We keep getting asked for a small freestanding bathroom vanity by people doing up older flats: washbasin and tap on top, a closed cupboard for cleaning things, and an open shelf below where towels can air. The gap is usually about 540 mm wide, and with the door shut nothing, handles included, should stand more than 520 mm out from the wall. Adults use it standing, so put the counter somewhere between 750 and 950 mm. Two people carry it upstairs, so keep it under 35 kg complete. It will live with steam, splashes and a wet mop.

The waste and shut-off valves come out of the wall 530 to 580 mm above the floor, inside a band 300 mm wide, and the plumber has to reach them. Supplies are G1/2 at 1.4 to 8.6 bar, and the trap is G1 1/4. People swap taps, so stick to the 8 inch widespread standard: three 35 mm holes, outer pair 203 mm apart. Use no more than 6 L/min. The basin has to hold a bowlful, and a tap left running with the plug in mustn't flood the room. Somebody of 70 kg will lean on the counter. Allow 10 kg in the cupboard and 10 kg on the shelf, with no more than 2 mm of sag even after years. A 300 N pull on the counter's front edge mustn't bring it over, and the door should open at least 90 degrees.

We'll make 1,500 a year, in batches. We're a joinery shop with one CNC router and a small crew, and there's no budget for moulds or press tools. What we can't make, we buy in.

The designer's answer:

**What the bathroom asks of it**

I take the 70 kg person as 750 N at the worst spot on the counter, and each 10 kg load as 120 N. Steam and mop water matter as much as strength: no board edge should stand on the floor, and joints need paint over them.

The 300 N pull is the hardest case. At 860 mm up it makes 258 N·m about the front feet. The finished vanity weighs about 30.8 kg by estimate, or 302 N, so its weight would have to act 854 mm behind the feet to hold it down. The whole depth allowed is 520 mm. No free-standing shape passes, so the vanity must be screwed to the wall.

**Legs out of the mop water**

The simplest cabinet is a box with board sides running to the floor, but that puts cut edges in mop water and encloses the towels. I choose four 44 mm square beech posts, joined by beech rails at shelf, cupboard floor and top. Only solid wood touches the floor.

The plumber needs the back open. A back panel would stiffen the frame, but it would need a hole at least 300 mm wide in a 358 mm opening, which leaves little panel. Instead the cross rails hold the frame square across its width, and glued side panels do so from front to back. The back is clear from 427 to 730 mm above the floor.

**Fitting the bowl between the posts**

Width adds up from the basin. Its rim is 350 mm wide. China varies by about 2%, so I leave 14 mm each side, then 44 mm for each side cap strip, then 8.5 mm of stone overhang. That makes 483 mm and leaves about 28 mm a side in the gap for cleaning and crooked walls.

A basin dropped in from above would hide the cut edge of the top, but its raised rim stops splashes being wiped back into the bowl. I hang the basin underneath. The cut edge is then wet every day, which rules out a faced board, so the top is polished quartz composite. Marble has the look of natural stone, but I estimate 7 to 8 MPa at the bowl's edge under a person, and sound marble bears about 12. A factor of 12/8 = 1.5 is too thin for brittle stone, and a vein could use it up. Quartz composite bears about 40 MPa. We buy it cut and drilled, since its dust harms the lungs.

At 18 mm the slab weighs 7.3 kg. A 30 mm slab would add 7.3 × 12/18 = 4.9 kg and take the vanity over 35 kg. Between the bowl opening and the centre faucet hole 57 mm of stone remains. Four lever clips hold the rim, each with an M5 screw into a brass anchor. The anchor holes are 11 mm deep and leave 7 mm of stone above.

**Carrying a person on the counter**

The stone lies on a 12 mm cap that bears on the posts and the top rails. The weakest support is the top front rail, 30 mm high with two 6 mm dowels at each end. If it took all 750 N at mid-span, each end would carry 375 N, or 375/(2 × 28.3) = 6.6 MPa of shear. I allow about 10 MPa for beech. Close to a post, the stone and cap bear on the post itself.

All other frame rails have 8 × 30 mm dowels, two at each end. In the posts the holes from two faces stay at least 11 mm apart, so they can share a height.

**Holding it to the wall**

The wall rail is 100 × 30 mm, and its back is flush with the stone's rear edge, so both meet the wall. Two countersunk holes 300 mm apart take the installer's 5 × 80 screws. They sit low in the rail, 755 mm above the floor, because higher up the bowl would block the driver.

With the centre of mass about 214 mm behind the front feet, each screw sees (300 × 860 − 302 × 214)/755/2 = 128 N.

**One door, set between the posts**

Two doors would each be about 174 mm wide and, with 50 mm stiles, show only 74 mm of panel. One door of 352 × 397 mm needs one pair of hinges. It hangs between the posts, 2 mm behind their front faces, with 3 mm gaps.

Bought 35 mm cup hinges adjust on their screws, close themselves and stop at 100 degrees. Their plates need wood behind the post, so two blocks are dowelled there. The top front rail is set back, and a 5 mm bumper meets it when the door is shut.

**Shelf and cupboard floor**

The shelf is moisture-resistant MDF, held on all four edges across about 394 mm. At 9 mm thick, as a simply supported square plate with 120 N spread over it, it would sag 0.00406 × 120 × 394²/167,000 = 0.45 mm, or about 1.4 mm if creep triples it. The same load on one point in the middle would sag it 0.0116/0.00406 = 2.9 times as much, about 3.9 mm, which misses the 2 mm. The shelf is therefore cut from the floor's 18 mm sheet, with its edges thinned from below to 9 mm to fit the grooves in its rails. That cuts the sag with creep to 3.9 × (9/18)³ = 0.5 mm and costs about 1 kg.

The floor is 18 mm, so that it can be halved under the sill at the front. It rests on four rails. Side panels are 9 mm and the door panel 6 mm.

**Water in and water out**

Everything wet is bought: basin, faucet, hoses, waste and stopper. The levers reach 72 mm from their spindles, which stand only 66 mm from the wall, so they point outward when shut and open forward.

The spout's insert is rated at 5 L/min. The basin has an overflow channel that drops into a ring chamber round the waste, so the waste's slots meet it at any angle. I estimate 8 to 9 L/min through it before water reaches the counter.

**Making it in batches**

- Posts: sawn from planed stock, then grooved and bored on the router. Grooves are stopped, with round ends from the cutter.
- Rails, blocks and caps: sawn, with the dowel holes in rails and hinge blocks bored in a jig. This is quicker for a small crew than cutting tenons in the frame.
- Door stiles and rails: grooved for the panel. Stub tenons on the rails fill the same groove.
- Boards: routed from sheet, the shelf underside up so that its edges are thinned in the same setting. Grooves are 0.5 mm wider than the board because sheet thickness varies by 0.2 mm, and the panels and shelf have a 1 mm lead-in.

Pieces are glued bare. Frame and door are then sanded, sealed, primed and sprayed white as wholes, so glue meets wood and paint covers the joints.

**Order of assembly**

1. Glue each side: panel between its rails, then the posts, with the shelf rail.
2. Fit the cross rails, wall rail, top front rail, shelf, floor and sill to one side, and close with the other.
3. Add the corner blocks under the floor, then the caps.
4. Glue the door. Paint frame and door, then hang the door.
5. Fit basin, waste and faucet to the stone while its underside can be reached.
6. Bond the top to the cap with silicone and drop in the stopper.

**Check against the brief**

- 540 mm gap: met, 483 mm.
- 520 mm from the wall: met, 471 mm to the knob, which stands 7 mm past the stone.
- Counter height: met, 860 mm.
- Under 35 kg: met by estimate at about 31 kg; to be weighed.
- Reach to waste and valves: met, 427 to 730 mm high and 358 mm wide. The supply tails, however, end 28 mm above the wall rail's underside, so the plumber works upward there.
- G1/2, G1 1/4 and tap drilling: met, holes 203.2 mm apart.
- 8.6 bar: to be tested. The valves and hoses are rated for 10 bar, but the tee and spout have no stated rating, and the flow insert holds some pressure behind it.
- 6 L/min: not shown. The insert's 5 L/min has no stated pressure; if that is 3 bar, unregulated, 8.6 bar gives 5 × √(8.6/3) = 8.5 L/min. We must order a pressure-regulated insert and get its flow at 1.4 bar from the supplier.
- No flood: to be tested; the overflow figure is an estimate.
- Holds a bowlful: met, about 2 L up to the overflow, by the stopper, which is lifted by hand. The lift rod does nothing until the plumber adds a ball rod and clevis.
- 70 kg on the counter: the rail joints pass by calculation. I estimate 7 to 8 MPa in the top at the bowl's edge, against about 40 for quartz composite, a factor of 40/8 = 5; to be tested on a sample.
- 10 kg in the cupboard and on the shelf, 2 mm sag: met by calculation, about 0.5 mm at the shelf with creep, even if its 10 kg stands on one point at its centre. The floor is as thick and spans no more.
- 300 N pull: met only when screwed to a sound wall. Loose, it tips at about 302 × 214/860 = 75 N. The brief says freestanding, so the buyer has yet to agree to wall screws.
- Door 90 degrees: met, 100.
- Steam and mop water: to be tested. The MDF depends on unbroken paint at its edges, and strong alkaline cleaners, such as those for drains, can dull the top. The posts' end grain stands in mop water and beech rots easily, so they need plastic feet, not drawn so far.
- 1,500 a year without moulds or press tools: met on tooling; every piece we make is sawn, routed or bored. The rate isn't shown: router and crew hours per vanity must be added up.

**To do next**

The open points above hold up the release. The first test: get a sample top and load it with 1,500 N, twice the person, at the bowl's edge.

design.py (build123d, millimetres) builds the pieces and their assembly, and ends with product, the parts list, where each made piece names the folder of its shop programs. Its other words: bodies: what moves as one, the first standing still; joins: how the copies of a body hold; joints: a tree, each at 0 in the pose drawn; holds_by: the pair that keeps a setting, or hand, or load; stops: copies that meet at the end of a range; order: each copy with the way it comes from, and how far; show: about six seconds of the product at work; comes_out: pulls right out; carries: the load of its use; yearly: how many are made in a year; spec: the ratings, loads, sizes and flows of such a product. Part 1 of 2:

FILE: design.py
"""Bathroom vanity, 19 inch: painted dowelled frame, shaker door, quartz top, undermount basin, widespread faucet."""
from math import cos, radians, sin

from build123d import *


# Frame
WIDTH, DEPTH, POST, POST_H = 446, 438, 44, 830
EASE = 1.5  # radius on the edges of planed stock
HALF_X, HALF_Y = WIDTH / 2 - POST, DEPTH / 2 - POST  # the posts' inner faces
POST_X, POST_Y = HALF_X + POST / 2, HALF_Y + POST / 2
RAIL_H, RAIL_T, SET_BACK, APRON_BACK = 45, 22, 2, 12
SIDE_X, RAIL_Y = WIDTH / 2 - SET_BACK - RAIL_T / 2, DEPTH / 2 - SET_BACK - RAIL_T / 2
FRONT_Y = SET_BACK - DEPTH / 2  # faces of the door, the sill and the shelf
APRON_Y = APRON_BACK + RAIL_T / 2 - DEPTH / 2
FLOOR_Z, FLOOR_T = 409, 18  # underside; thickness, also the shelf's
LOWER_Z, UPPER_Z = FLOOR_Z - RAIL_H, POST_H - RAIL_H
SHELF_RAIL_Z, SHELF_Z = 100, 131  # undersides; the shelf's is that of its thinned edge
PANEL_T, FIT, END_PLAY = 9, 0.2, 0.5  # side panels and the shelf's edge; play of a machined joint, and at the bottom of a groove
BOARD_PLAY, LEAD_IN = 0.5, 1  # behind a board in its groove, for MDF of +/-0.2; chamfer round its back
SHELF_FRONT_Z = SHELF_Z + PANEL_T - RAIL_H
GROOVE, GROOVE_W = 6, PANEL_T + BOARD_PLAY  # depth and width
PANEL_W, PANEL_H = 2 * (HALF_Y + GROOVE - END_PLAY), UPPER_Z - FLOOR_Z + 2 * (GROOVE - END_PLAY)
PANEL_Z = (FLOOR_Z + UPPER_Z) / 2
NOTCH_PLAY, NOTCH_R = 0.8, 3.5  # notches round the posts keep the cutter's radius
SILL_W, LAP = 30, 10  # the sill laps over the floor's edge
CAP_T, CAP_OUT, CAP_BACK = 12, 10, 3
CAP_W, SIDE_CAP_W = POST + CAP_OUT, 44  # the side caps leave the basin's rim 14 a side
REAR_CAP_L, REAR_CAP_W = WIDTH + 2 * (CAP_OUT - SIDE_CAP_W - END_PLAY), RAIL_T + SET_BACK + CAP_BACK  # carries the stone behind the faucet
CAP_SCREW_AT = 110  # each way from the middle of a rail
CORNER_W, CORNER_L, CORNER_PIN_AT = 35, 136, 42  # corner blocks
BRAD_D, BRAD_HEAD, BRAD_L = 1.2, 1.8, 40
DOWEL_D, SMALL_DOWEL_D, DOWEL_L, DOWEL_HOLE = 8, 6, 30, 16
DOWEL_AT = (10, 26)  # from a rail's plain edge
SCREW_D, SCREW_HEAD, PILOT_D, CLEAR_D = 3.5, 7, 2.5, 4  # countersunk wood screws
CAP_PILOT, HINGE_PILOT = 20, 14  # depths

# Door
GAP, DOOR_T, STILE_W, DOOR_PANEL_T, DOOR_OPEN = 3, 18, 50, 6, 96.5
DOOR_RANGE = 100  # to the hinges' stop
DOOR_GROOVE, DOOR_GROOVE_W = 9, DOOR_PANEL_T + BOARD_PLAY  # takes the panel and the stub tenons
DOOR_W, DOOR_H = 2 * (HALF_X - GAP), POST_H - FLOOR_Z - FLOOR_T - 2 * GAP
DOOR_Y, DOOR_Z = FRONT_Y + DOOR_T, POST_H - GAP - DOOR_H / 2  # middle of its back, shut
DOOR_RAIL_L, TENON, TENON_T = DOOR_W - 2 * STILE_W, DOOR_GROOVE - END_PLAY, DOOR_GROOVE_W - FIT
DOOR_PANEL_W, DOOR_PANEL_H = (size - 2 * (STILE_W - DOOR_GROOVE + END_PLAY) for size in (DOOR_W, DOOR_H))
BUMPER_D, BUMPER_T, BUMPER_IN = 11, 5, 9
STOP_H, STOP_Y = 30, DOOR_Y + BUMPER_T + RAIL_T / 2  # the top front rail stops the door
STOP_DOWEL_AT = (8, 22)
KNOB_THREAD, KNOB_TAPPED, KNOB_CLEAR = 4, 10, 4.5  # M4

# Concealed hinge to the 35 mm cup standard: cup screws 48 apart, plate screws 32 apart and 37 behind the door
CUP_D, CUP_DEPTH, CUP_BORE, CUP_IN, CUP_SCREWS, CUP_SCREW_IN = 35, 12.5, 13, 20.5, 48, 26.5
FLANGE_L, FLANGE_W, FLANGE_T = 62, 22, 2
PLATE_BACK, PLATE_SCREWS, PLATE_T, ARM_W = 37, 32, 3, 15
PLATE_ROWS = 18  # to a second pair of screws, which takes the pull at the open stop
PLATE_SPOTS = [(x, y / 2) for x in (PLATE_BACK, PLATE_BACK + PLATE_ROWS) for y in (-PLATE_SCREWS, PLATE_SCREWS)]
ARM = [(24, PLATE_T), (68, PLATE_T), (68, 24), (44, 26), (30, 34), (14, 34), (14, 24), (24, 16)]  # behind the door, out from the post
LINK_L, LINK_T, LINK_W, PIN_D = 30, 2.5, 13, 2
PIVOT_DEEP, PIVOT_OUT = 10, 14
HINGE_IN = 70  # from the door's top and bottom
HINGE_AT = DOOR_H / 2 - HINGE_IN
HINGE_Z = (DOOR_Z - HINGE_AT, DOOR_Z + HINGE_AT)
PIVOT = (HALF_X - PIVOT_OUT, DOOR_Y - PIVOT_DEEP, DOOR_Z)
BLOCK_L, BLOCK_W, BLOCK_T, BLOCK_DOWELS = 80, 45, 20, 56  # blocks behind the post carry the plates
BLOCK_PILOTS = [(up, DOOR_Y + back + HALF_Y, 0) for back, up in PLATE_SPOTS]

# Top and basin
TOP_W, TOP_D, TOP_T, TOP_BACK, TOP_EDGE = 483, 464, 18, 6, 2
WALL_RAIL_H, WALL_RAIL_T, WALL_DOWEL_AT = 100, RAIL_T + SET_BACK + TOP_BACK, (20, 80)  # its back meets the wall with the stone's edge
WALL_RAIL_Z, WALL_RAIL_OUT = POST_H - WALL_RAIL_H, (WALL_RAIL_T - RAIL_T) / 2  # underside; its middle behind its dowels
WALL_HOLE, WALL_SINK, WALL_SCREWS, WALL_SCREW_UP = 5.5, 10, 300, 25  # for the installer's two 5 x 80 screws against tipping, driven past the bowl
STONE_Z = POST_H + CAP_T
COUNTER_Z = STONE_Z + TOP_T
BASIN_Y, OPENING = -28, (149, 112)  # middle, half axes
RIM, RIM_T, BOWL_WALL = (175, 138), 10, 10
BOWL = [(0, 162, 125, 0), (30, 158, 121, 0), (60, 144, 110, 3), (90, 118, 90, 10), (113, 80, 62, 22), (128, 36, 34, 34)]  # depth, half axes, shift to the rear
DRAIN_Y, DRAIN_DEEP = BOWL[-1][3], BOWL[-1][0] - BOWL_WALL
BOSS_DEEP, BOSS_H, BOSS_D, BOSS_ROOT_D, BLEND = 162, 55, 72, 82, 5
RIB, RIB_BEND, RIB_SECTION = [(-118, -5), (-118, -88), (DRAIN_Y - 14, -139)], 85, (50, 36, 15)  # rib over the overflow channel
CHANNEL, CHANNEL_OUT, CHANNEL_RISE, OVERFLOW_D, OVERFLOW_DEEP = (24, 9), 6, 6, 20, 30
OUTLET_D, RECESS_D, RECESS_DEEP = 44.5, 58, 150  # 1 3/4 inch outlet; a recess in the boss takes the waste's gasket and nut
WASTE_D, WASTE_PITCH = 41.91, 2.309  # G1 1/4, on which the plumber screws the ball rod's housing and the trap
WASTE_BORE, WASTE_L, WASTE_FLANGE_D, WASTE_SEAT = 32, 47, 54, 2
WASTE_NUT_H, WASTE_NOTCH = 4, (6, 4)  # slotted back nut
WINDOW, WINDOW_DEEP = (20, 12), 19  # let the overflow in under the stopper
CHAMBER_D = 58  # a ring chamber in the boss leads the overflow to the windows at any turn of the waste
FIN_L, FIN_T, EYE_DEEP, EYE_R, EYE_D = 50, 4, 92.5, 8.5, 7
STOPPER_D, STOPPER_SEAL, COLLAR = 38, (35, 24, 2.5), (30, 1.5)  # a soft washer between cap and collar lies on the flange
STOPPER_WAIST = [(7, -59), (4, -68), (EYE_R, -82)]
CLIP_W, CLIP_T, CLIP_HEEL, CLIP_TOE = 20, 2.5, 16, 28  # heel and toe from the screw; it rocks to take a rim of 8 to 12
CLIP_SLOT_L, CLIP_SLOT_W, CLIP_THREAD, CLIP_WASHER = 14, 5.5, 5, (10, 5.3, 1)
ANCHOR_AT, CLIP_TURN, ANCHOR_D, ANCHOR_L = (139, 108), 40, 9, 10

# Faucet to the 8 inch widespread standard: three 35 mm holes, G1/2 tails, G1/4 link hoses
FAUCET_Y, FAUCET_HOLE = 159, 35
SPREAD = 203.2
G_HALF, G_QUARTER = 20.955, 13.157
BARREL_D, SHANK_D, STEM_D, BORE_D, NUT_H, WASHER_T = 28, 16, 8, 8, 10, 3
TAIL_Z, SPIGOT_Z, DISC_Z, PORT_Z, GLAND_Z, SHANK_Z = -102, -82, -70, -61, -55, -45  # levels under the counter
BARREL_Z, BONNET_Z, SPLINE_Z, SPLINE_L = 14, 30, 44, 14  # levels inside the bell
DISC_D, DISC_T, DISC_PORT_D, DISC_PORT_AT, INLET_D = 20, 3, 6, 6, 12
BRANCH, BRANCH_TURN = 32, 60  # each valve's outlet points outward and forward, so that its hose hangs in a wide bow past the supply
TEE_ARM, TEE_D, TEE_NECK_D, TEE_NUT_H, LIP = 22, 22, 12, 14, 2  # the tee swivels in its union nut
HOSE_D, HOSE_DROP, FERRULE, UNION = 12, 34, (14, 16), NUT_H - LIP
BRANCH_AT = Vector(BRANCH, 0).rotate(Axis.Z, -BRANCH_TURN)
HOSE_SPAN = Vector(SPREAD / 2 - TEE_ARM, 0) + BRANCH_AT
HOSE_R = HOSE_SPAN.length / 2  # four times the hose's diameter
GASKET_D, GASKET_T, GASKET_SEAT = 46, 2, 1.6
SEAL_T, SEAL_SEAT, HOSE_SEAL_D, TEE_SEAL_D = 1.5, 1.2, 11.5, 14  # flat seals in the hose nuts and the tee
BELL_H, COLLAR_Z, LEVER_Z, HUB_D, LEVER_TURN = 55, 48, 77, 19.6, 90
SPOUT = [(0, 11, 17.5), (1, 48, 14.5), (-6, 92, 13), (-28, 125, 12), (-62, 138, 11.5), (-96, 131, 12), (-118, 107, 13.5)]  # y, z, radius
MOUTH_TILT, MOUTH_L, WATERWAY_D = 20, 7, 10
AERATOR_D, AERATOR_L, AERATOR_THREAD, AERATOR_SEAL = 21.5, 9.5, 5, (20.1, 16.5, 1.6)  # hidden aerator M21.5x1
AERATOR_OUT = 0.3  # it stands so far out when its seal is squeezed by a fifth
ROD_Y, ROD_D, ROD_SEAT, ROD_L = 14.5, 4, 92, 270  # pop-up lift rod; it leaves the clevis room for its stroke under the tee
REGISTER_D, REGISTER_H, ROD_TUBE_D = 34, 3, 5.5  # a register centres the spout in the stone, and the rod's tube keys the washer
# Turned outlines as (radius, height): a list is a run of lines, a tuple a smooth curve
BELL = ([(25.5, 0), (25.5, 2)], ((23.5, 5), (18, 7.5)), ((18.7, 10), (16.3, 13.5)), [(16.3, 30)], ((16, 36), (13.8, 44), (10.5, 50)), ((11, 52), (8.5, BELL_H)))
NECK = ((6.8, 59), (7.8, 65), (6, 70))
LEVER = ([(0, -22)], ((4.3, -20.3), (6, -16), (4, -11)), [(4.6, -8), (5.5, 8), (5, 12)], ((7.2, 20), (4.8, 28)),
         ((4.5, 36), (6, 49), (8.5, 59), (6.3, 63.5), (3.4, 66)), ((4.2, 68.5), (2.8, 71.3), (0, 72)))
SPOUT_FOOT = ([(0, 0), (28, 0), (28, 2)], ((25.5, 5), (19, 7)), ((19.8, 9), (18.5, SPOUT[0][1])), [(0, SPOUT[0][1])])
SPOUT_LIP = ([(0, 0), (13.8, 0)], ((15, -1.5), (14, -3)), [(14, -MOUTH_L), (0, -MOUTH_L)])
KNOB = ([(0, 0), (6, 0), (6, 14)], ((7, 17), (11, 19.5), (14, 24)), ((12.5, 26.5), (7, 28.5), (0, 29)))
FINIAL = ([(4, 0)], ((4.5, 4), (8, 11), (6, 15), (2.2, 17.5)), ((3.2, 20), (2, 22.5), (0, 23)))

SIDES = (-1, 1)
CORNERS = [(sx, sy) for sx in SIDES for sy in SIDES]
POSTS = dict(zip(CORNERS, ("Front left post-1", "Rear left post-1", "Front right post-1", "Rear right post-1")))
UP, DOWN = (Align.CENTER, Align.CENTER, Align.MIN), (Align.CENTER, Align.CENTER, Align.MAX)

# Rails across the width: middle, underside
CROSS_RAILS = {"Cross rail-1": (APRON_Y, LOWER_Z), "Cross rail-2": (RAIL_Y, LOWER_Z),
               "Front shelf rail-1": (-RAIL_Y, SHELF_FRONT_Z), "Rear shelf rail-1": (RAIL_Y, SHELF_RAIL_Z)}
# Rails along the depth: plain edge, and the way the rail stands from it
SIDE_RAILS = {"Side shelf rail": (SHELF_RAIL_Z, 1), "Lower side rail": (LOWER_Z, 1), "Upper side rail": (POST_H, -1)}
# Dowels: post, place, the way out of the post, the piece that it holds
DOWELS = [((sx, sy), (sx * SIDE_X, sy * HALF_Y, z + way * at), (0, -sy, 0), f"{rail}-{SIDES.index(sx) + 1}")
          for sx, sy in CORNERS for rail, (z, way) in SIDE_RAILS.items() for at in DOWEL_AT]
DOWELS += [((1, -1), (HALF_X + BLOCK_T / 2, -HALF_Y, z + s * BLOCK_DOWELS / 2), (0, 1, 0), f"Hinge block-{k}")
           for k, z in enumerate(HINGE_Z, 1) for s in SIDES]
DOWELS += [((sx, 1 if y > 0 else -1), (sx * HALF_X, y, z + at), (-sx, 0, 0), rail)
           for sx in SIDES for rail, (y, z) in CROSS_RAILS.items() for at in DOWEL_AT]
DOWELS += [((sx, 1), (sx * HALF_X, RAIL_Y, WALL_RAIL_Z + at), (-sx, 0, 0), "Wall rail-1") for sx in SIDES for at in WALL_DOWEL_AT]
SMALL_DOWELS = [((sx, -1), (sx * HALF_X, STOP_Y, POST_H - STOP_H + at), (-sx, 0, 0), "Top front rail-1")
                for sx in SIDES for at in STOP_DOWEL_AT]


def post_holes(sx, sy):
    """A post's dowel holes about its own axis: place, the way out, diameter."""
    return [((x - sx * POST_X, y - sy * POST_Y, z), way, d) for d, dowels in ((DOWEL_D, DOWELS), (SMALL_DOWEL_D, SMALL_DOWELS))
            for corner, (x, y, z), way, _ in dowels if corner == (sx, sy)]


def post(sx, sy):
    with BuildPart() as part:
        with BuildSketch():
            RectangleRounded(POST, POST, EASE)
        extrude(amount=POST_H)
        with BuildSketch(Plane.XZ.offset(sy * POST / 2)):  # stopped groove for the side panel
            with Locations((sx * (SIDE_X - POST_X), PANEL_Z)):
                SlotCenterToCenter(PANEL_H, GROOVE_W, rotation=90)
        extrude(amount=GROOVE, both=True, mode=Mode.SUBTRACT)
        for at, way, d in post_holes(sx, sy):
            with Locations(Plane(at, z_dir=way)):
                Hole(d / 2, DOWEL_HOLE)
    return part.part


def make_front_left_post():
    return post(-1, -1)


def make_rear_left_post():
    return post(-1, 1)


def make_front_right_post():
    return post(1, -1)


def make_rear_right_post():
    return post(1, 1)


def rail(half, height=RAIL_H, d=DOWEL_D, heights=DOWEL_AT, thickness=RAIL_T, y=0):
    """Planed stock along x, standing on its plain edge, with two dowel holes in each end."""
    with BuildPart() as part:
        with BuildSketch(Plane.YZ):
            with Locations((0, height / 2)):
                RectangleRounded(thickness, height, EASE)
        extrude(amount=half, both=True)
        with Locations(*[Plane((s * half, y, z), z_dir=(s, 0, 0)) for s in SIDES for z in heights]):
            Hole(d / 2, DOWEL_HOLE)
    return part.part


def make_cross_rail():
    return rail(HALF_X)


def make_wall_rail():
    with BuildPart() as part:
        add(rail(HALF_X, WALL_RAIL_H, DOWEL_D, WALL_DOWEL_AT, WALL_RAIL_T, -WALL_RAIL_OUT))
        with Locations(Plane.XZ.offset(WALL_RAIL_T / 2)), Locations((0, WALL_SCREW_UP)), GridLocations(WALL_SCREWS, 0, 2, 1):
            CounterSinkHole(WALL_HOLE / 2, WALL_SINK / 2, counter_sink_angle=90)
    return part.part


def make_lower_side_rail():
    with BuildPart() as part:
        add(rail(HALF_Y))
        with Locations((0, 0, RAIL_H)):  # groove for the side panel
            Box(2 * HALF_Y, GROOVE_W, GROOVE, align=DOWN, mode=Mode.SUBTRACT)
    return part.part


def make_upper_side_rail():
    with BuildPart() as part:
        add(make_lower_side_rail())
        with Locations(*[(s * CAP_SCREW_AT, 0, 0) for s in SIDES]):
            Hole(PILOT_D / 2, CAP_PILOT)
    return part.part


def shelf_rail(half, z):
    """The groove at z takes the shelf's edge; in the front rail, which stands lower, it is an open rebate."""
    with BuildPart() as part:
        add(rail(half))
        with Locations((0, RAIL_T / 2 - GROOVE / 2, z)):
            Box(2 * half, GROOVE, GROOVE_W, align=UP, mode=Mode.SUBTRACT)
    return part.part


def make_side_shelf_rail():
    return shelf_rail(HALF_Y, SHELF_Z - SHELF_RAIL_Z)


def make_rear_shelf_rail():
    return shelf_rail(HALF_X, SHELF_Z - SHELF_RAIL_Z)


def make_front_shelf_rail():
    return shelf_rail(HALF_X, SHELF_Z - SHELF_FRONT_Z)


def make_top_front_rail():
    with BuildPart() as part:
        add(rail(HALF_X, STOP_H, SMALL_DOWEL_D, STOP_DOWEL_AT))
        with Locations(*[(s * CAP_SCREW_AT, 0, STOP_H) for s in SIDES]):
            Hole(PILOT_D / 2, CAP_PILOT)
    return part.part


def make_sill():
    with BuildPart() as part:
        with BuildSketch(Plane.YZ):
            RectangleRounded(SILL_W, FLOOR_T, EASE)
            with Locations(((SILL_W - LAP) / 2, -FLOOR_T / 4)):
                Rectangle(LAP, FLOOR_T / 2, mode=Mode.SUBTRACT)
        extrude(amount=HALF_X, both=True)
    return part.part


def make_hinge_block():
    """The hinge plate seats on z = 0; the edge at y = 0 lies against the post."""
    with BuildPart() as part:
        Box(BLOCK_L, BLOCK_W, BLOCK_T, align=(Align.CENTER, Align.MIN, Align.MAX))
        with Locations(*[Plane((s * BLOCK_DOWELS / 2, 0, -BLOCK_T / 2), z_dir=(0, -1, 0)) for s in SIDES]):
            Hole(DOWEL_D / 2, DOWEL_HOLE)
        with Locations(*BLOCK_PILOTS):
            Hole(PILOT_D / 2, HINGE_PILOT)
    return part.part


def make_corner_block():
    """Mitred at both ends; the long face lies on y = 0."""
    with BuildPart() as part:
        with BuildSketch():
            Trapezoid(CORNER_L, CORNER_W, 45, align=(Align.CENTER, Align.MIN))
        extrude(amount=-RAIL_T)
    return part.part


CAP_FRONT, CAP_REAR = -DEPTH / 2 - CAP_OUT, DEPTH / 2 + CAP_BACK
CAP_SIDE_IN, CAP_FRONT_IN = WIDTH / 2 + CAP_OUT - SIDE_X, STOP_Y - CAP_FRONT  # screws from the outer edge


def cap(start, end, width, mitred, screws_in):
    """A strip along x with its outer edge on y = 0; mitred lists the ends that meet another strip."""
    with BuildPart() as part:
        with BuildSketch(Plane.YZ.offset(start)):
            with Locations((width / 2, CAP_T / 2)):
                RectangleRounded(width, CAP_T, EASE)
        extrude(amount=end - start)
        for s in mitred:
            split(bisect_by=Plane((end if s > 0 else start, 0, 0), z_dir=(-s, -1, 0)))
        with Locations(*[(s * CAP_SCREW_AT, screws_in, CAP_T) for s in SIDES]):
            CounterSinkHole(CLEAR_D / 2, SCREW_HEAD / 2, counter_sink_angle=90)
    return part.part


def make_front_cap():
    return cap(-WIDTH / 2 - CAP_OUT, WIDTH / 2 + CAP_OUT, CAP_W, SIDES, CAP_FRONT_IN)


def make_left_cap():
    return cap(-CAP_REAR, -CAP_FRONT, SIDE_CAP_W, [1], CAP_SIDE_IN)


def make_right_cap():
    return cap(CAP_FRONT, CAP_REAR, SIDE_CAP_W, [-1], CAP_SIDE_IN)


def make_rear_cap():
    with BuildPart() as part:
        with BuildSketch(Plane.YZ), Locations((0, CAP_T / 2)):
            RectangleRounded(REAR_CAP_W, CAP_T, EASE)
        extrude(amount=REAR_CAP_L / 2, both=True)
    return part.part


def make_side_panel():
    with BuildPart() as part:
        Box(PANEL_W, PANEL_H, PANEL_T, align=UP)
        chamfer(edges().group_by(Axis.Z)[-1], LEAD_IN)
    return part.part


NOTCH_X, NOTCH_Y = HALF_X - NOTCH_PLAY, HALF_Y - NOTCH_PLAY
SHELF_X, SHELF_Y = (at - RAIL_T / 2 + GROOVE - END_PLAY for at in (SIDE_X, RAIL_Y))
FLOOR_X, FLOOR_FRONT, FLOOR_REAR = SIDE_X - PANEL_T / 2 - END_PLAY, FRONT_Y + SILL_W - LAP, RAIL_Y + RAIL_T / 2


def notched_board(half, front, rear, thickness):
    with BuildPart() as part:
        with BuildSketch():
            with Locations((0, (front + rear) / 2)):
                Rectangle(2 * half, rear - front)
            with GridLocations(2 * NOTCH_X + 2 * POST, 2 * NOTCH_Y + 2 * POST, 2, 2):
                RectangleRounded(2 * POST, 2 * POST, NOTCH_R, mode=Mode.SUBTRACT)
        extrude(amount=thickness)
    return part.part

def make_shelf():
    """Underside up; its edges are thinned to fit the rails' grooves."""
    with BuildPart() as part:
        add(notched_board(SHELF_X, -SHELF_Y, SHELF_Y, PANEL_T))
        chamfer(edges().group_by(Axis.Z)[-1], LEAD_IN)
        add(notched_board(SHELF_X - GROOVE, GROOVE - SHELF_Y, SHELF_Y - GROOVE, FLOOR_T))  # full thickness between the rails
    return part.part


def make_floor():
    with BuildPart() as part:
        add(notched_board(FLOOR_X, FLOOR_FRONT, FLOOR_REAR, FLOOR_T))
        with Locations((0, FLOOR_FRONT + LAP / 2, FLOOR_T)):  # rebate under the sill
            Box(2 * HALF_X, LAP, FLOOR_T / 2, align=DOWN, mode=Mode.SUBTRACT)
    return part.part

def door_member(length, eased_ends):
    """Along x, outer edge on y = 0, back face on z = 0, grooved for the panel."""
    with BuildPart() as part:
        Box(length, STILE_W, DOOR_T, align=(Align.CENTER, Align.MIN, Align.MAX))
        outer = edges().filter_by(Axis.X).group_by(Axis.Y)[0]
        fillet(outer + edges().filter_by(Axis.Y) if eased_ends else outer, EASE)
        with Locations((0, STILE_W - DOOR_GROOVE / 2, -DOOR_T / 2)):
            Box(length, DOOR_GROOVE, DOOR_GROOVE_W, mode=Mode.SUBTRACT)
    return part.part


CUP_SCREW_SPOTS = [(s * HINGE_AT + t * CUP_SCREWS / 2, CUP_SCREW_IN) for s in SIDES for t in SIDES]


def make_hinge_stile():
    with BuildPart() as part:
        add(door_member(DOOR_H, True))
        with Locations(*[(s * HINGE_AT, CUP_IN) for s in SIDES]):
            Hole(CUP_D / 2, CUP_BORE)
        with Locations(*CUP_SCREW_SPOTS):
            Hole(PILOT_D / 2, HINGE_PILOT)
    return part.part


def make_knob_stile():
    with BuildPart() as part:
        add(door_member(DOOR_H, True))
        with Locations((0, STILE_W / 2)):
            Hole(KNOB_CLEAR / 2)
    return part.part


def make_door_rail():
    with BuildPart() as part:
        add(door_member(DOOR_RAIL_L + 2 * TENON, False))
        with Locations((0, STILE_W / 2, 0), (0, STILE_W / 2, -DOOR_T)):  # cheeks of the stub tenons
            with GridLocations(DOOR_RAIL_L + TENON, 0, 2, 1):
                Box(TENON, STILE_W, DOOR_T - TENON_T, mode=Mode.SUBTRACT)
    return part.part


def make_door_panel():
    with BuildPart() as part:
        Box(DOOR_PANEL_H, DOOR_PANEL_W, DOOR_PANEL_T, align=UP)
        chamfer(edges().group_by(Axis.Z)[-1], LEAD_IN)
    return part.part


# Bought pieces


def turned(*runs):
    """A solid of revolution about z from a closed outline."""
    with BuildPart() as part:
        with BuildSketch(Plane.XZ):
            with BuildLine():
                last = runs[-1][-1]
                for run in runs:
                    (Polyline if isinstance(run, list) else Spline)(last, *run)
                    last = run[-1]
            make_face()
        revolve()
    return part.part


def stepped(start, *steps):
    """A stepped shaft or bore from start upward; each step is (diameter, the height where it ends)."""
    lows = [start, *(z for _, z in steps)]
    return turned([(0, start), *((d / 2, z) for (d, high), low in zip(steps, lows) for z in (low, high)), (0, lows[-1])])


def make_knob():
    with BuildPart() as part:
        add(turned(*KNOB))
        Hole(KNOB_THREAD / 2, KNOB_TAPPED)
    return part.part


def make_basin_clip():
    """A lever, upside down: its heel stands on the stone (z = 0), its toe (-y) on the basin's rim, and the screw draws between them."""
    back, top = CLIP_HEEL + CLIP_T, RIM_T + CLIP_T
    with BuildPart() as part:
        with BuildSketch(Plane.YZ):
            Polygon((CLIP_HEEL, 0), (back, 0), (back, top), (-CLIP_TOE, top), (-CLIP_TOE, RIM_T), (CLIP_HEEL, RIM_T), align=None)
            for corner, r in (((back, top), 2 * CLIP_T), ((CLIP_HEEL, RIM_T), CLIP_T)):
                fillet(vertices().sort_by_distance(corner)[0], r)
        extrude(amount=CLIP_W / 2, both=True)
        fillet(edges().filter_by(Axis.Z).group_by(Axis.Y)[0], CLIP_T)
        with BuildSketch():
            SlotOverall(CLIP_SLOT_L, CLIP_SLOT_W, rotation=90)
        extrude(amount=top, mode=Mode.SUBTRACT)
    return part.part


def make_quartz_top():
    with BuildPart() as part:
        with BuildSketch():
            with Locations((0, DEPTH / 2 + TOP_BACK - TOP_D / 2)):
                RectangleRounded(TOP_W, TOP_D, TOP_EDGE + 1)
            with Locations((0, BASIN_Y)):
                Ellipse(*OPENING, mode=Mode.SUBTRACT)
        extrude(amount=TOP_T)
        fillet(edges().group_by(Axis.Z)[-1], TOP_EDGE)
        with Locations((0, FAUCET_Y)), GridLocations(SPREAD / 2, 0, 3, 1):
            Hole(FAUCET_HOLE / 2)
        with Locations((0, BASIN_Y)), GridLocations(2 * ANCHOR_AT[0], 2 * ANCHOR_AT[1], 2, 2):
            Hole((ANCHOR_D + FIT) / 2, ANCHOR_L + 1)
    return part.part


def bowl(wall):
    """The bowl's outside, or the room inside that wall."""
    with BuildPart() as part:
        for deep, a, b, shift in BOWL:
            with BuildSketch(Plane.XY.offset(-deep * (1 - wall / BOWL[-1][0]))), Locations((0, shift)):
                Ellipse(a - wall, b - wall)
        loft()
    return part.part


def make_basin():
    with BuildLine(Plane.YZ) as path:
        FilletPolyline(*RIB, radius=RIB_BEND)
    with BuildLine(Plane.YZ) as channel:
        FilletPolyline(*RIB[:2], (RIB[2][0], RIB[2][1] + CHANNEL_RISE), radius=RIB_BEND)
    with BuildPart() as part:
        with Locations((0, DRAIN_Y, -BOSS_DEEP)):
            Cone(BOSS_D / 2, BOSS_ROOT_D / 2, BOSS_H, align=UP)
        fillet(edges().group_by(Axis.Z)[0], BLEND)
        with BuildSketch(Plane((0, *RIB[0]))):
            RectangleRounded(*RIB_SECTION)
        sweep(path=path.wire())
        add(bowl(0))
        fillet(part.edges(Select.NEW), BLEND)
        with BuildSketch():
            Ellipse(*RIM)
        extrude(amount=-RIM_T)
        with BuildSketch(Plane((0, *RIB[0]))), Locations((0, -CHANNEL_OUT)):
            SlotOverall(*CHANNEL)
        sweep(path=channel.wire(), mode=Mode.SUBTRACT)
        add(bowl(BOWL_WALL), mode=Mode.SUBTRACT)
        with Locations(Pos(0, RIB[0][0] - CHANNEL_OUT, -OVERFLOW_DEEP) * Rot(-90, 0, 0)):
            Cylinder(OVERFLOW_D / 2, RIB_SECTION[1], align=UP, mode=Mode.SUBTRACT)
        with Locations((0, DRAIN_Y)):
            add(stepped(-BOSS_DEEP, (RECESS_D, -RECESS_DEEP), (OUTLET_D, -DRAIN_DEEP - WASTE_SEAT), (WASTE_FLANGE_D + 1, 0)), mode=Mode.SUBTRACT)
        with Locations((0, DRAIN_Y, -DRAIN_DEEP - WINDOW_DEEP)):
            Cylinder(CHAMBER_D / 2, WINDOW[1], mode=Mode.SUBTRACT)
    return part.part


def make_drain_flange():
    with BuildPart() as part:
        add(stepped(-WASTE_L, (WASTE_D, -WASTE_SEAT), (WASTE_FLANGE_D, 0)))
        chamfer(edges().group_by(Axis.Z)[-1], WASTE_SEAT / 2)
        Hole(WASTE_BORE / 2)
        with BuildSketch(Plane.XZ), Locations((0, -WINDOW_DEEP)):
            Rectangle(*WINDOW)
        extrude(amount=WASTE_D, both=True, mode=Mode.SUBTRACT)
    return part.part


def make_waste_nut():
    with BuildPart() as part:
        Cylinder(WASTE_FLANGE_D / 2, WASTE_NUT_H, align=DOWN)
        Hole(WASTE_D / 2)
        with PolarLocations(WASTE_FLANGE_D / 2, 4):  # notches for its key
            Box(*WASTE_NOTCH, WASTE_NUT_H, align=DOWN, mode=Mode.SUBTRACT)
    return part.part


def make_stopper():
    """Shut, with the flange's face on z = 0; the cap's rim stands clear for a fingertip."""
    fin, tip, (_, neck, cap) = WASTE_BORE / 2 - END_PLAY, (0, -EYE_DEEP - EYE_R), STOPPER_SEAL
    with BuildPart() as part:
        add(turned([(0, 0), (neck / 2, 0), (neck / 2, cap), (STOPPER_D / 2, cap), (STOPPER_D / 2, cap + 1.5)], ((12, cap + 4), (0, cap + 5))))
        Cylinder(COLLAR[0] / 2, COLLAR[1], align=DOWN)
        Box(FIN_T, 2 * fin, FIN_L, align=DOWN)
        with BuildSketch(Plane.XZ):  # blade, with the eye for the waste's ball rod
            with BuildLine():
                Polyline(tip, (0, 0), (fin, 0), (fin, -FIN_L))
                Spline((fin, -FIN_L), *STOPPER_WAIST)
                Line(STOPPER_WAIST[-1], (EYE_R, -EYE_DEEP))
                RadiusArc((EYE_R, -EYE_DEEP), tip, EYE_R)
            make_face()
            mirror(about=Plane.YZ)
            with Locations((0, -EYE_DEEP)):
                Circle(EYE_D / 2, mode=Mode.SUBTRACT)
        extrude(amount=FIN_T / 2, both=True)
    return part.part


MOUTH = Pos(0, *SPOUT[-1][:2]) * Rot(-MOUTH_TILT, 0, 0)


def make_spout():
    with BuildLine(Plane.YZ) as path:
        Spline(*[p[:2] for p in SPOUT], tangents=((0, 1), (-sin(radians(MOUTH_TILT)), -cos(radians(MOUTH_TILT)))))
    arch, foot = path.edge(), SPOUT[0][1]
    with BuildPart() as part:
        for y, z, r in SPOUT:
            u = arch.param_at_point((0, y, z))
            with BuildSketch(Plane(arch @ u, x_dir=(1, 0, 0), z_dir=arch % u)):
                Circle(r)
        sweep(path=arch, multisection=True)
        add(turned(*SPOUT_FOOT))
        with Locations(MOUTH):
            add(turned(*SPOUT_LIP))
            with Locations((0, 0, -MOUTH_L)):
                add(stepped(0, (AERATOR_D, AERATOR_THREAD + 1), (AERATOR_D - 1.2, AERATOR_L + 1)), mode=Mode.SUBTRACT)
        with Locations((0, ROD_Y)):  # guide of the lift rod
            Cylinder(ROD_D + END_PLAY, ROD_SEAT, align=UP)
        Hole(GASKET_D / 2 + 1, GASKET_SEAT)
        add(stepped(SHANK_Z + SEAL_SEAT, (SHANK_D, -REGISTER_H), (REGISTER_D, GASKET_SEAT)))
        with Locations((0, ROD_Y)):
            Cylinder(ROD_TUBE_D / 2, TOP_T + WASHER_T - END_PLAY, align=DOWN)
        with BuildSketch(Plane.XY.offset(foot)):
            Circle(WATERWAY_D / 2)
        sweep(path=arch, mode=Mode.SUBTRACT)
        add(stepped(SHANK_Z, (WATERWAY_D, foot)), mode=Mode.SUBTRACT)
        with Locations((0, ROD_Y)):
            Hole((ROD_D + FIT) / 2, ROD_SEAT)
    return part.part


def make_aerator():
    with BuildPart() as part:
        add(stepped(0, (AERATOR_D, AERATOR_THREAD), (AERATOR_SEAL[0], AERATOR_L)))
        with Locations((0, 0, AERATOR_L)):
            CounterBoreHole(2, AERATOR_SEAL[1] / 2, 6)
        with PolarLocations(5.5, 6):
            Hole(2)
        with PolarLocations(AERATOR_D / 2 - 0.8, 8):  # notches for its key
            Box(2.4, 2, 3, mode=Mode.SUBTRACT)
    return part.part


def make_lift_rod():
    return turned([(0, -ROD_L), (ROD_D / 2, -ROD_L), (ROD_D / 2, 0)], *FINIAL)


def make_spout_washer():
    with BuildPart() as part:
        Cylinder(GASKET_D / 2, WASHER_T, align=DOWN)
        Hole((SHANK_D + END_PLAY) / 2)
        with Locations((0, ROD_Y)):
            Hole((ROD_TUBE_D + END_PLAY) / 2)
    return part.part


def nut(thread, flats, bore=0, height=NUT_H):
    """Its top on z = 0; a union nut ends below in a smaller bore."""
    with BuildPart() as part:
        with BuildSketch():
            RegularPolygon(flats / 2, 6, major_radius=False)
        extrude(amount=-height)
        Hole((bore or thread) / 2)
        Hole(thread / 2, height - LIP)
    return part.part


def make_spout_nut():
    return nut(SHANK_D, 20)


def make_tee_nut():
    return nut(SHANK_D, 20, TEE_NECK_D + FIT, TEE_NUT_H)


def make_coupling_nut():
    return nut(G_HALF, 24, INLET_D)


def make_valve_nut():
    with BuildPart() as part:
        add(nut(BARREL_D, 34))
        Cylinder(GASKET_D / 2, WASHER_T, align=DOWN)
        Hole(BARREL_D / 2)
    return part.part


def elbow(x, d):
    """From the axis out to x, and down to a hose spigot."""
    with BuildPart() as part:
        with BuildLine(Plane.XZ):
            FilletPolyline((0, PORT_Z), (x, PORT_Z), (x, SPIGOT_Z), radius=BORE_D)
        with BuildSketch(Plane.YZ), Locations((0, PORT_Z)):
            Circle(d / 2)
        sweep()
    return part.part


def make_tee():
    with BuildPart() as part:
        add(stepped(PORT_Z - BORE_D - 1, (TEE_D, PORT_Z + BORE_D + 1), (TEE_NECK_D, SHANK_Z - LIP), (TEE_SEAL_D, SHANK_Z)))
        add([elbow(s * TEE_ARM, G_QUARTER) for s in SIDES])
        add([elbow(s * TEE_ARM, BORE_D) for s in SIDES], mode=Mode.SUBTRACT)
        add(stepped(PORT_Z - WATERWAY_D / 2, (WATERWAY_D, PORT_Z + WATERWAY_D / 2), (BORE_D, SHANK_Z)), mode=Mode.SUBTRACT)
    return part.part


def make_link_hose():
    with BuildPart() as part:
        with BuildLine(Plane.XZ):
            Line((-HOSE_R, 0), (-HOSE_R, -HOSE_DROP))
            ThreePointArc((-HOSE_R, -HOSE_DROP), (0, -HOSE_DROP - HOSE_R), (HOSE_R, -HOSE_DROP))
            Line((HOSE_R, -HOSE_DROP), (HOSE_R, 0))
        with BuildSketch(), Locations((-HOSE_R, 0)):
            Circle(HOSE_D / 2)
            Circle(BORE_D / 2, mode=Mode.SUBTRACT)
        sweep()
        with Locations((0, 0, UNION)), GridLocations(2 * HOSE_R, 0, 2, 1):
            add(nut(G_QUARTER, 17, BORE_D))
        with Locations((0, 0, -LIP - FERRULE[1])), GridLocations(2 * HOSE_R, 0, 2, 1):
            add(make_washer(FERRULE[0], BORE_D, FERRULE[1]))
    return part.part


def make_valve(hand):
    """Side valve with its fixed disc; hand is the way it opens, seen from above."""
    with BuildPart() as part:
        add(stepped(TAIL_Z, (G_HALF, SPIGOT_Z), (BARREL_D, BARREL_Z), (DISC_D, BONNET_Z)))
        with Locations(Rot(0, 0, hand * BRANCH_TURN)):
            add(elbow(BRANCH, G_QUARTER))
            add(elbow(BRANCH, BORE_D), mode=Mode.SUBTRACT)
        add(stepped(TAIL_Z, (INLET_D, SPIGOT_Z + DISC_T), (DISC_D - 1, DISC_Z - DISC_T)), mode=Mode.SUBTRACT)
        add(stepped(DISC_Z, (DISC_D, GLAND_Z), (STEM_D + FIT / 2, BONNET_Z)), mode=Mode.SUBTRACT)
        with Locations((0, 0, DISC_Z)), PolarLocations(DISC_PORT_AT, 2, 90):
            Hole(DISC_PORT_D / 2, DISC_T)
        with Locations((5, 5 * hand, BONNET_Z)):  # quarter-turn gate for the stem's lug
            Box(13, 13, 4, align=DOWN, mode=Mode.SUBTRACT)
    return part.part


def splines(play):
    with BuildSketch() as sketch:
        Circle(STEM_D / 2 + play)
        with PolarLocations(STEM_D / 2 + play, 10):
            Rectangle(1.4, 1.1 - 2 * play, mode=Mode.SUBTRACT)
    return sketch.sketch


def make_valve_stem():
    with BuildPart() as part:
        add(stepped(DISC_Z, (DISC_D - FIT, DISC_Z + DISC_T), (STEM_D, GLAND_Z - 3), (STEM_D + 6, GLAND_Z - FIT / 2), (STEM_D, SPLINE_Z)))
        with Locations((0, 0, DISC_Z)), PolarLocations(DISC_PORT_AT, 2):  # ports of the turning disc
            Hole(DISC_PORT_D / 2, DISC_T)
        with Locations((4.5, 0, BONNET_Z - 2)):  # lug
            Box(9, 3, 3)
        with BuildSketch(Plane.XY.offset(SPLINE_Z)):
            add(splines(0))
        extrude(amount=SPLINE_L)
    return part.part


def make_handle_bell():
    with BuildPart() as part:
        add(turned(*BELL, [(0, BELL_H), (0, 0)]))
        add(stepped(0, (GASKET_D + 1, GASKET_SEAT), (BARREL_D, BARREL_Z + 2), (DISC_D + 1, BONNET_Z + 2), (17, COLLAR_Z), (12 + FIT, BELL_H)), mode=Mode.SUBTRACT)
    return part.part


def make_lever():
    """Its collar keeps it in the bell, and its splines turn the stem."""
    seat = BELL_H + FIT / 2
    with BuildPart() as part:
        add(stepped(SPLINE_Z + 1, (16, COLLAR_Z - FIT / 2), (12, seat)))
        add(turned([(0, seat), (8, seat)], NECK, [(0, NECK[-1][1])]))
        with Locations((0, 0, LEVER_Z)):
            Sphere(HUB_D / 2)
        with Locations(Pos(0, 0, LEVER_Z) * Rot(0, 90, 0)):
            add(turned(*LEVER))
        with BuildSketch(Plane.XY.offset(SPLINE_Z + 1)):
            add(splines(FIT / 4))
        extrude(amount=SPLINE_L, mode=Mode.SUBTRACT)
    return part.part


def make_washer(outside, bore, thickness):
    with BuildPart() as part:
        Cylinder(outside / 2, thickness, align=UP)
        Hole(bore / 2)
    return part.part


def make_hinge_arm():
    """Drawn shut: the plate seats on z = 0, the door's back lies on x = 0, y is along the pin."""
    link = Plane.XZ.location * Pos(-PIVOT_DEEP, PIVOT_OUT) * Rot(0, 0, DOOR_RANGE - 90)
    knee = PIVOT_DEEP + FLANGE_T
    with BuildPart() as part:
        with BuildSketch(), Locations((PLATE_BACK + PLATE_ROWS / 2, 0)):  # mounting plate
            RectangleRounded(PLATE_ROWS + 2 * SCREW_HEAD, PLATE_SCREWS + 2 * SCREW_HEAD, SCREW_HEAD)
        extrude(amount=PLATE_T)
        with Locations((0, 0, PLATE_T)), Locations(*PLATE_SPOTS):
            CounterSinkHole(CLEAR_D / 2, SCREW_HEAD / 2, counter_sink_angle=90)
        with BuildSketch(Plane.XZ):
            Polygon(*ARM, align=None)
            fillet(vertices().group_by(Axis.Y)[-1], 4)
        extrude(amount=ARM_W / 2, both=True)
        with Locations((58, 0, 26), (47, 0, 27)):  # screws for depth and side
            Cylinder(SCREW_HEAD / 2, 4, align=DOWN)
            with PolarLocations(0, 2, angular_range=180):
                Box(5, 1, 2, mode=Mode.SUBTRACT)
        with BuildSketch(link):  # the open door stops on the link
            Polygon((-1.2, 0), (1.2, 0), (3, knee), (LINK_L, knee), (LINK_L, knee + LINK_T), (0.8, knee + LINK_T), align=None)
            fillet(vertices().sort_by_distance((0, knee + LINK_T))[0], LINK_T)
            Circle(PIN_D / 2 + 0.7)
            Circle(PIN_D / 2 + 0.03, mode=Mode.SUBTRACT)
        extrude(amount=LINK_W / 2, both=True)
        with Locations(*[link * Pos(LINK_L / 2, knee + LINK_T - 0.5, s * LINK_W / 5) * Rot(0, 90, 0) for s in SIDES]):  # stiffening ribs
            Cylinder(1, LINK_L / 2)
    return part.part

def make_hinge_cup():
    middle, screws = GAP + CUP_IN, GAP + CUP_SCREW_IN
    with BuildPart() as part:
        with BuildSketch(Plane.YZ):
            with Locations((0, middle)):
                Circle(CUP_D / 2 + END_PLAY)
            with Locations((0, screws + 1.5)):
                RectangleRounded(FLANGE_L, FLANGE_W, 4)
        extrude(amount=FLANGE_T)
        fillet(edges().group_by(Axis.X)[-1], FLANGE_T / 2)
        with Locations(Plane.YZ), Locations((0, middle)):
            Cylinder((CUP_D - FIT) / 2, CUP_DEPTH, align=DOWN)
        with BuildSketch(Plane.YZ.offset(FLANGE_T)):  # pocket for the link
            with Locations((0, middle)):
                Circle(CUP_D / 2 - 1)
                Rectangle(ARM_W + 2, CUP_D, mode=Mode.INTERSECT)
            with Locations((0, middle + 5)):
                RectangleRounded(26, 11, 4)
        extrude(amount=0.6 - CUP_DEPTH - FLANGE_T, mode=Mode.SUBTRACT)
        with Locations(Plane.YZ.offset(FLANGE_T)), Locations((0, screws)), GridLocations(CUP_SCREWS, 0, 2, 1):
            CounterSinkHole(CLEAR_D / 2, SCREW_HEAD / 2, counter_sink_angle=90)
        with Locations(Pos(-PIVOT_DEEP, 0, PIVOT_OUT) * Rot(90, 0, 0)):
            Cylinder(PIN_D / 2, ARM_W + 4)
    return part.part


def make_dowel(d):
    with BuildPart() as part:
        Cylinder(d / 2 - 0.03, DOWEL_L)
        chamfer(edges().filter_by(GeomType.CIRCLE), 1)
    return part.part


def make_wood_screw(length):
    r = SCREW_D / 2
    with BuildPart() as part:
        add(turned([(0, -length), (0.15, -length), (r, 1.2 * SCREW_D - length), (r, -r), (SCREW_HEAD / 2, 0), (0, 0)]))
        with PolarLocations(0, 2, angular_range=180):
            Box(SCREW_D, 0.8, 2.6, mode=Mode.SUBTRACT)
    return part.part

def make_pan_screw(d, length, head, high):
    with BuildPart() as part:
        add(turned([(0, -length), (d / 2 - 0.4, -length), (d / 2, 0.5 - length), (d / 2, 0), (head / 2, 0), (head / 2, 0.4 * high)], ((0.3 * head, 0.9 * high), (0, high))))
        with Locations((0, 0, high)), PolarLocations(0, 2, angular_range=180):
            Box(d, 0.9, high, mode=Mode.SUBTRACT)
    return part.part


def make_nail():
    return stepped(-BRAD_L, (BRAD_D, -1), (BRAD_HEAD, 0))


def make_anchor():
    with BuildPart() as part:
        Cylinder(ANCHOR_D / 2, ANCHOR_L, align=UP)
        Hole(CLIP_THREAD / 2)
    return part.part


def make_bumper():
    with BuildPart() as part:
        Cylinder(BUMPER_D / 2, BUMPER_T, align=UP)
        fillet(edges().group_by(Axis.Z)[-1], BUMPER_T / 2)
    return part.part


# Places
SWING = Pos(PIVOT) * Rot(0, 0, DOOR_OPEN) * Pos(PIVOT).inverse()
DOOR = SWING * Plane((0, DOOR_Y, DOOR_Z), x_dir=(0, 0, 1), z_dir=(0, 1, 0)).location  # x up, y toward the hinges, z out of its back
HINGE_STILE, KNOB_STILE = (DOOR * Rot(0, 0, turn) * Pos(0, -DOOR_W / 2) for turn in (180, 0))
HINGES = [Plane((HALF_X, DOOR_Y, z), x_dir=(0, 1, 0), z_dir=(-1, 0, 0)).location for z in HINGE_Z]
DOOR_BACK = tuple(Plane(DOOR).z_dir)
BASIN = Pos(0, BASIN_Y, STONE_Z)
DRAIN = BASIN * Pos(0, DRAIN_Y, -DRAIN_DEEP)
WASTE_NUT = BASIN * Pos(0, DRAIN_Y, -RECESS_DEEP - GASKET_SEAT)
CLIPS = [BASIN * Pos(sx * ANCHOR_AT[0], sy * ANCHOR_AT[1]) * Rot(0, 0, 90 - sy * 90 - sx * sy * CLIP_TURN) for sx, sy in CORNERS]
FAUCET = Pos(0, FAUCET_Y, COUNTER_Z)
VALVES = [FAUCET * Rot(0, 0, turn) * Pos(SPREAD / 2, 0) for turn in (180, 0)]  # hot, cold
HOSES = [FAUCET * Plane((s * TEE_ARM, 0, SPIGOT_Z - SEAL_SEAT), x_dir=(s * HOSE_SPAN.X, HOSE_SPAN.Y, 0), z_dir=(0, 0, 1)).location * Pos(HOSE_R, 0) for s in SIDES]
CORNER_BLOCKS = [Pos(sx * (SIDE_X - RAIL_T / 2), (RAIL_Y if sy > 0 else APRON_Y) - sy * RAIL_T / 2, FLOOR_Z)
                 * Rot(0, 0, 90 - sy * 90 - sx * sy * 45) * Pos(0, -CORNER_L / 2) for sx, sy in CORNERS]
CAP_SCREWS = [(s * CAP_SCREW_AT, STOP_Y) for s in SIDES] + [(sx * SIDE_X, sy * CAP_SCREW_AT) for sx, sy in CORNERS]


def side(sx, z):
    """A side rail's place, with its +y toward the middle of the frame."""
    return Pos(sx * SIDE_X, 0, z) * Rot(0, 0, sx * 90)


if __name__ == "__main__":
    cross_rail, dowel, small_dowel, hinge_screw = make_cross_rail(), make_dowel(DOWEL_D), make_dowel(SMALL_DOWEL_D), make_wood_screw(16)
    stem = make_valve_stem()
    assembly = Compound(children=[
        Pos(-POST_X, -POST_Y) * make_front_left_post(),  # Front left post
        Pos(-POST_X, POST_Y) * make_rear_left_post(),  # Rear left post
        Pos(POST_X, -POST_Y) * make_front_right_post(),  # Front right post
        Pos(POST_X, POST_Y) * make_rear_right_post(),  # Rear right post
        *[side(s, SHELF_RAIL_Z) * make_side_shelf_rail() for s in SIDES],  # Side shelf rail
        *[side(s, LOWER_Z) * make_lower_side_rail() for s in SIDES],  # Lower side rail
        *[side(s, POST_H) * Rot(180, 0, 0) * make_upper_side_rail() for s in SIDES],  # Upper side rail
        *[side(s, PANEL_Z) * Rot(-90, 0, 0) * Pos(0, 0, -GROOVE_W / 2) * make_side_panel() for s in SIDES],  # Side panel
        *[Pos(0, *CROSS_RAILS[f"Cross rail-{k}"]) * cross_rail for k in (1, 2)],  # Cross rail
        Pos(0, RAIL_Y + WALL_RAIL_OUT, WALL_RAIL_Z) * make_wall_rail(),  # Wall rail
        Pos(0, -RAIL_Y, SHELF_FRONT_Z) * make_front_shelf_rail(),  # Front shelf rail
        Pos(0, RAIL_Y, SHELF_RAIL_Z) * Rot(0, 0, 180) * make_rear_shelf_rail(),  # Rear shelf rail
        Pos(0, STOP_Y, POST_H - STOP_H) * make_top_front_rail(),  # Top front rail
        Pos(0, 0, SHELF_Z + PANEL_T) * Rot(180, 0, 0) * make_shelf(),  # Shelf
        Pos(0, 0, FLOOR_Z) * make_floor(),  # Floor
        Pos(0, FRONT_Y + SILL_W / 2, FLOOR_Z + FLOOR_T / 2) * make_sill(),  # Sill
        *[Pos(HALF_X, -HALF_Y, z) * Rot(0, -90, 0) * make_hinge_block() for z in HINGE_Z],  # Hinge block
        *[place * make_corner_block() for place in CORNER_BLOCKS],  # Corner block
        *[place * Pos(s * CORNER_PIN_AT, 0, -RAIL_T / 2) * Rot(90, 0, 0) * make_nail() for place in CORNER_BLOCKS for s in SIDES],  # Nail
        *[Plane(at, z_dir=way).location * dowel for _, at, way, _ in DOWELS],  # Dowel
        *[Plane(at, z_dir=way).location * small_dowel for _, at, way, _ in SMALL_DOWELS],  # Small dowel
        Pos(0, CAP_FRONT, POST_H) * make_front_cap(),  # Front cap
        Pos(-WIDTH / 2 - CAP_OUT, 0, POST_H) * Rot(0, 0, -90) * make_left_cap(),  # Left cap
        Pos(WIDTH / 2 + CAP_OUT, 0, POST_H) * Rot(0, 0, 90) * make_right_cap(),  # Right cap
        Pos(0, CAP_REAR - REAR_CAP_W / 2, POST_H) * make_rear_cap(),  # Rear cap
        *[Pos(x, y, STONE_Z) * make_wood_screw(30) for x, y in CAP_SCREWS],  # Cap screw
        HINGE_STILE * make_hinge_stile(),  # Hinge stile
        KNOB_STILE * make_knob_stile(),  # Knob stile
        *[DOOR * Rot(0, 0, s * 90) * Pos(0, -DOOR_H / 2) * make_door_rail() for s in SIDES],  # Door rail
        DOOR * Pos(0, 0, -(DOOR_T + DOOR_GROOVE_W) / 2) * make_door_panel(),  # Door panel
        KNOB_STILE * Pos(0, STILE_W / 2, -DOOR_T) * Rot(180, 0, 0) * make_knob(),  # Knob
        KNOB_STILE * Pos(0, STILE_W / 2) * make_pan_screw(KNOB_THREAD, 25, 8, 3.1),  # Knob screw
        KNOB_STILE * Pos(DOOR_H / 2 - BUMPER_IN, BUMPER_IN) * make_bumper(),  # Bumper
        *[place * make_hinge_arm() for place in HINGES],  # Hinge arm
        *[SWING * place * make_hinge_cup() for place in HINGES],  # Hinge cup
        *[HINGE_STILE * Pos(x, y, FLANGE_T) * hinge_screw for x, y in CUP_SCREW_SPOTS],  # Cup screw
        *[place * Pos(x, y, PLATE_T) * hinge_screw for place in HINGES for x, y in PLATE_SPOTS],  # Plate screw
        Pos(0, 0, STONE_Z) * make_quartz_top(),  # Quartz top
        BASIN * make_basin(),  # Basin
        *[place * make_anchor() for place in CLIPS],  # Anchor
        *[place * Rot(0, 180, 0) * make_basin_clip() for place in CLIPS],  # Basin clip
        *[place * Pos(0, 0, -RIM_T - CLIP_T) * Rot(180, 0, 0) * make_washer(*CLIP_WASHER) for place in CLIPS],  # Clip washer
        *[place * Pos(0, 0, -RIM_T - CLIP_T - CLIP_WASHER[2]) * Rot(180, 0, 0) * make_pan_screw(CLIP_THREAD, 20, 9.5, 3.7) for place in CLIPS],  # Clip screw
        DRAIN * make_drain_flange(),  # Drain flange
        WASTE_NUT * make_washer(WASTE_FLANGE_D, WASTE_D, GASKET_T),  # Waste gasket
        WASTE_NUT * make_waste_nut(),  # Waste nut
        DRAIN * make_stopper(),  # Stopper
        DRAIN * make_washer(*STOPPER_SEAL),  # Stopper seal
        FAUCET * make_spout(),  # Spout
        FAUCET * MOUTH * Pos(0, 0, -MOUTH_L - AERATOR_OUT) * make_aerator(),  # Aerator
        FAUCET * MOUTH * Pos(0, 0, AERATOR_L - MOUTH_L - AERATOR_OUT) * make_washer(*AERATOR_SEAL),  # Aerator seal
        FAUCET * Pos(0, ROD_Y, ROD_SEAT) * make_lift_rod(),  # Lift rod
        FAUCET * Pos(0, 0, -TOP_T) * make_spout_washer(),  # Spout washer
        FAUCET * Pos(0, 0, -TOP_T - WASHER_T) * make_spout_nut(),  # Spout nut
        FAUCET * make_tee(),  # Tee
        FAUCET * Pos(0, 0, SHANK_Z + TEE_NUT_H - 2 * LIP) * make_tee_nut(),  # Tee nut
        FAUCET * Pos(0, 0, SHANK_Z) * make_washer(TEE_SEAL_D, WATERWAY_D, SEAL_T),  # Tee seal
        *[place * make_link_hose() for place in HOSES],  # Link hose
        *[place * Pos(s * HOSE_R, 0) * make_washer(HOSE_SEAL_D, BORE_D, SEAL_T) for place in HOSES for s in SIDES],  # Hose seal
        *[place * make_washer(GASKET_D, FAUCET_HOLE + 1, GASKET_T) for place in (*VALVES, FAUCET)],  # Deck gasket
        VALVES[0] * make_valve(1),  # Hot valve
        VALVES[1] * make_valve(-1),  # Cold valve
        VALVES[0] * stem,  # Hot stem
        VALVES[1] * stem,  # Cold stem
        *[place * Pos(0, 0, -TOP_T) * make_valve_nut() for place in VALVES],  # Valve nut
        *[place * Pos(0, 0, TAIL_Z + UNION) * make_coupling_nut() for place in VALVES],  # Coupling nut
        *[place * make_handle_bell() for place in VALVES],  # Handle bell
        *[place * make_lever() for place in VALVES],  # Lever
    ])

# The pieces are glued bare; frame and door are then sanded, sealed, primed and sprayed as wholes, before their fittings go on
WOOD = {"material": "beech", "finish": "white paint"}
BOARD = {"material": "MDF", "finish": "white paint"}  # the moisture-resistant grade, with sealed edges
CHROME, BRASS = {"material": "brass", "finish": "chrome"}, {"material": "brass", "finish": "brass"}
HINGE = {"bought": "concealed cup hinge 35 mm, inset, self-closing, 100 deg, four-hole plate", "material": "mild steel", "finish": "dark steel"}  # dull nickel plate
TEE = {"bought": "widespread faucet tee with M16x1.5 union nut, 2 x G1/4", **BRASS}
EPDM = {"material": "rubber EPDM", "finish": "black rubber"}
STOPPER, AERATOR = "pop-up waste stopper 1 1/4 inch with seat washer", "spout aerator insert M21.5x1 with seal, 5 L/min"
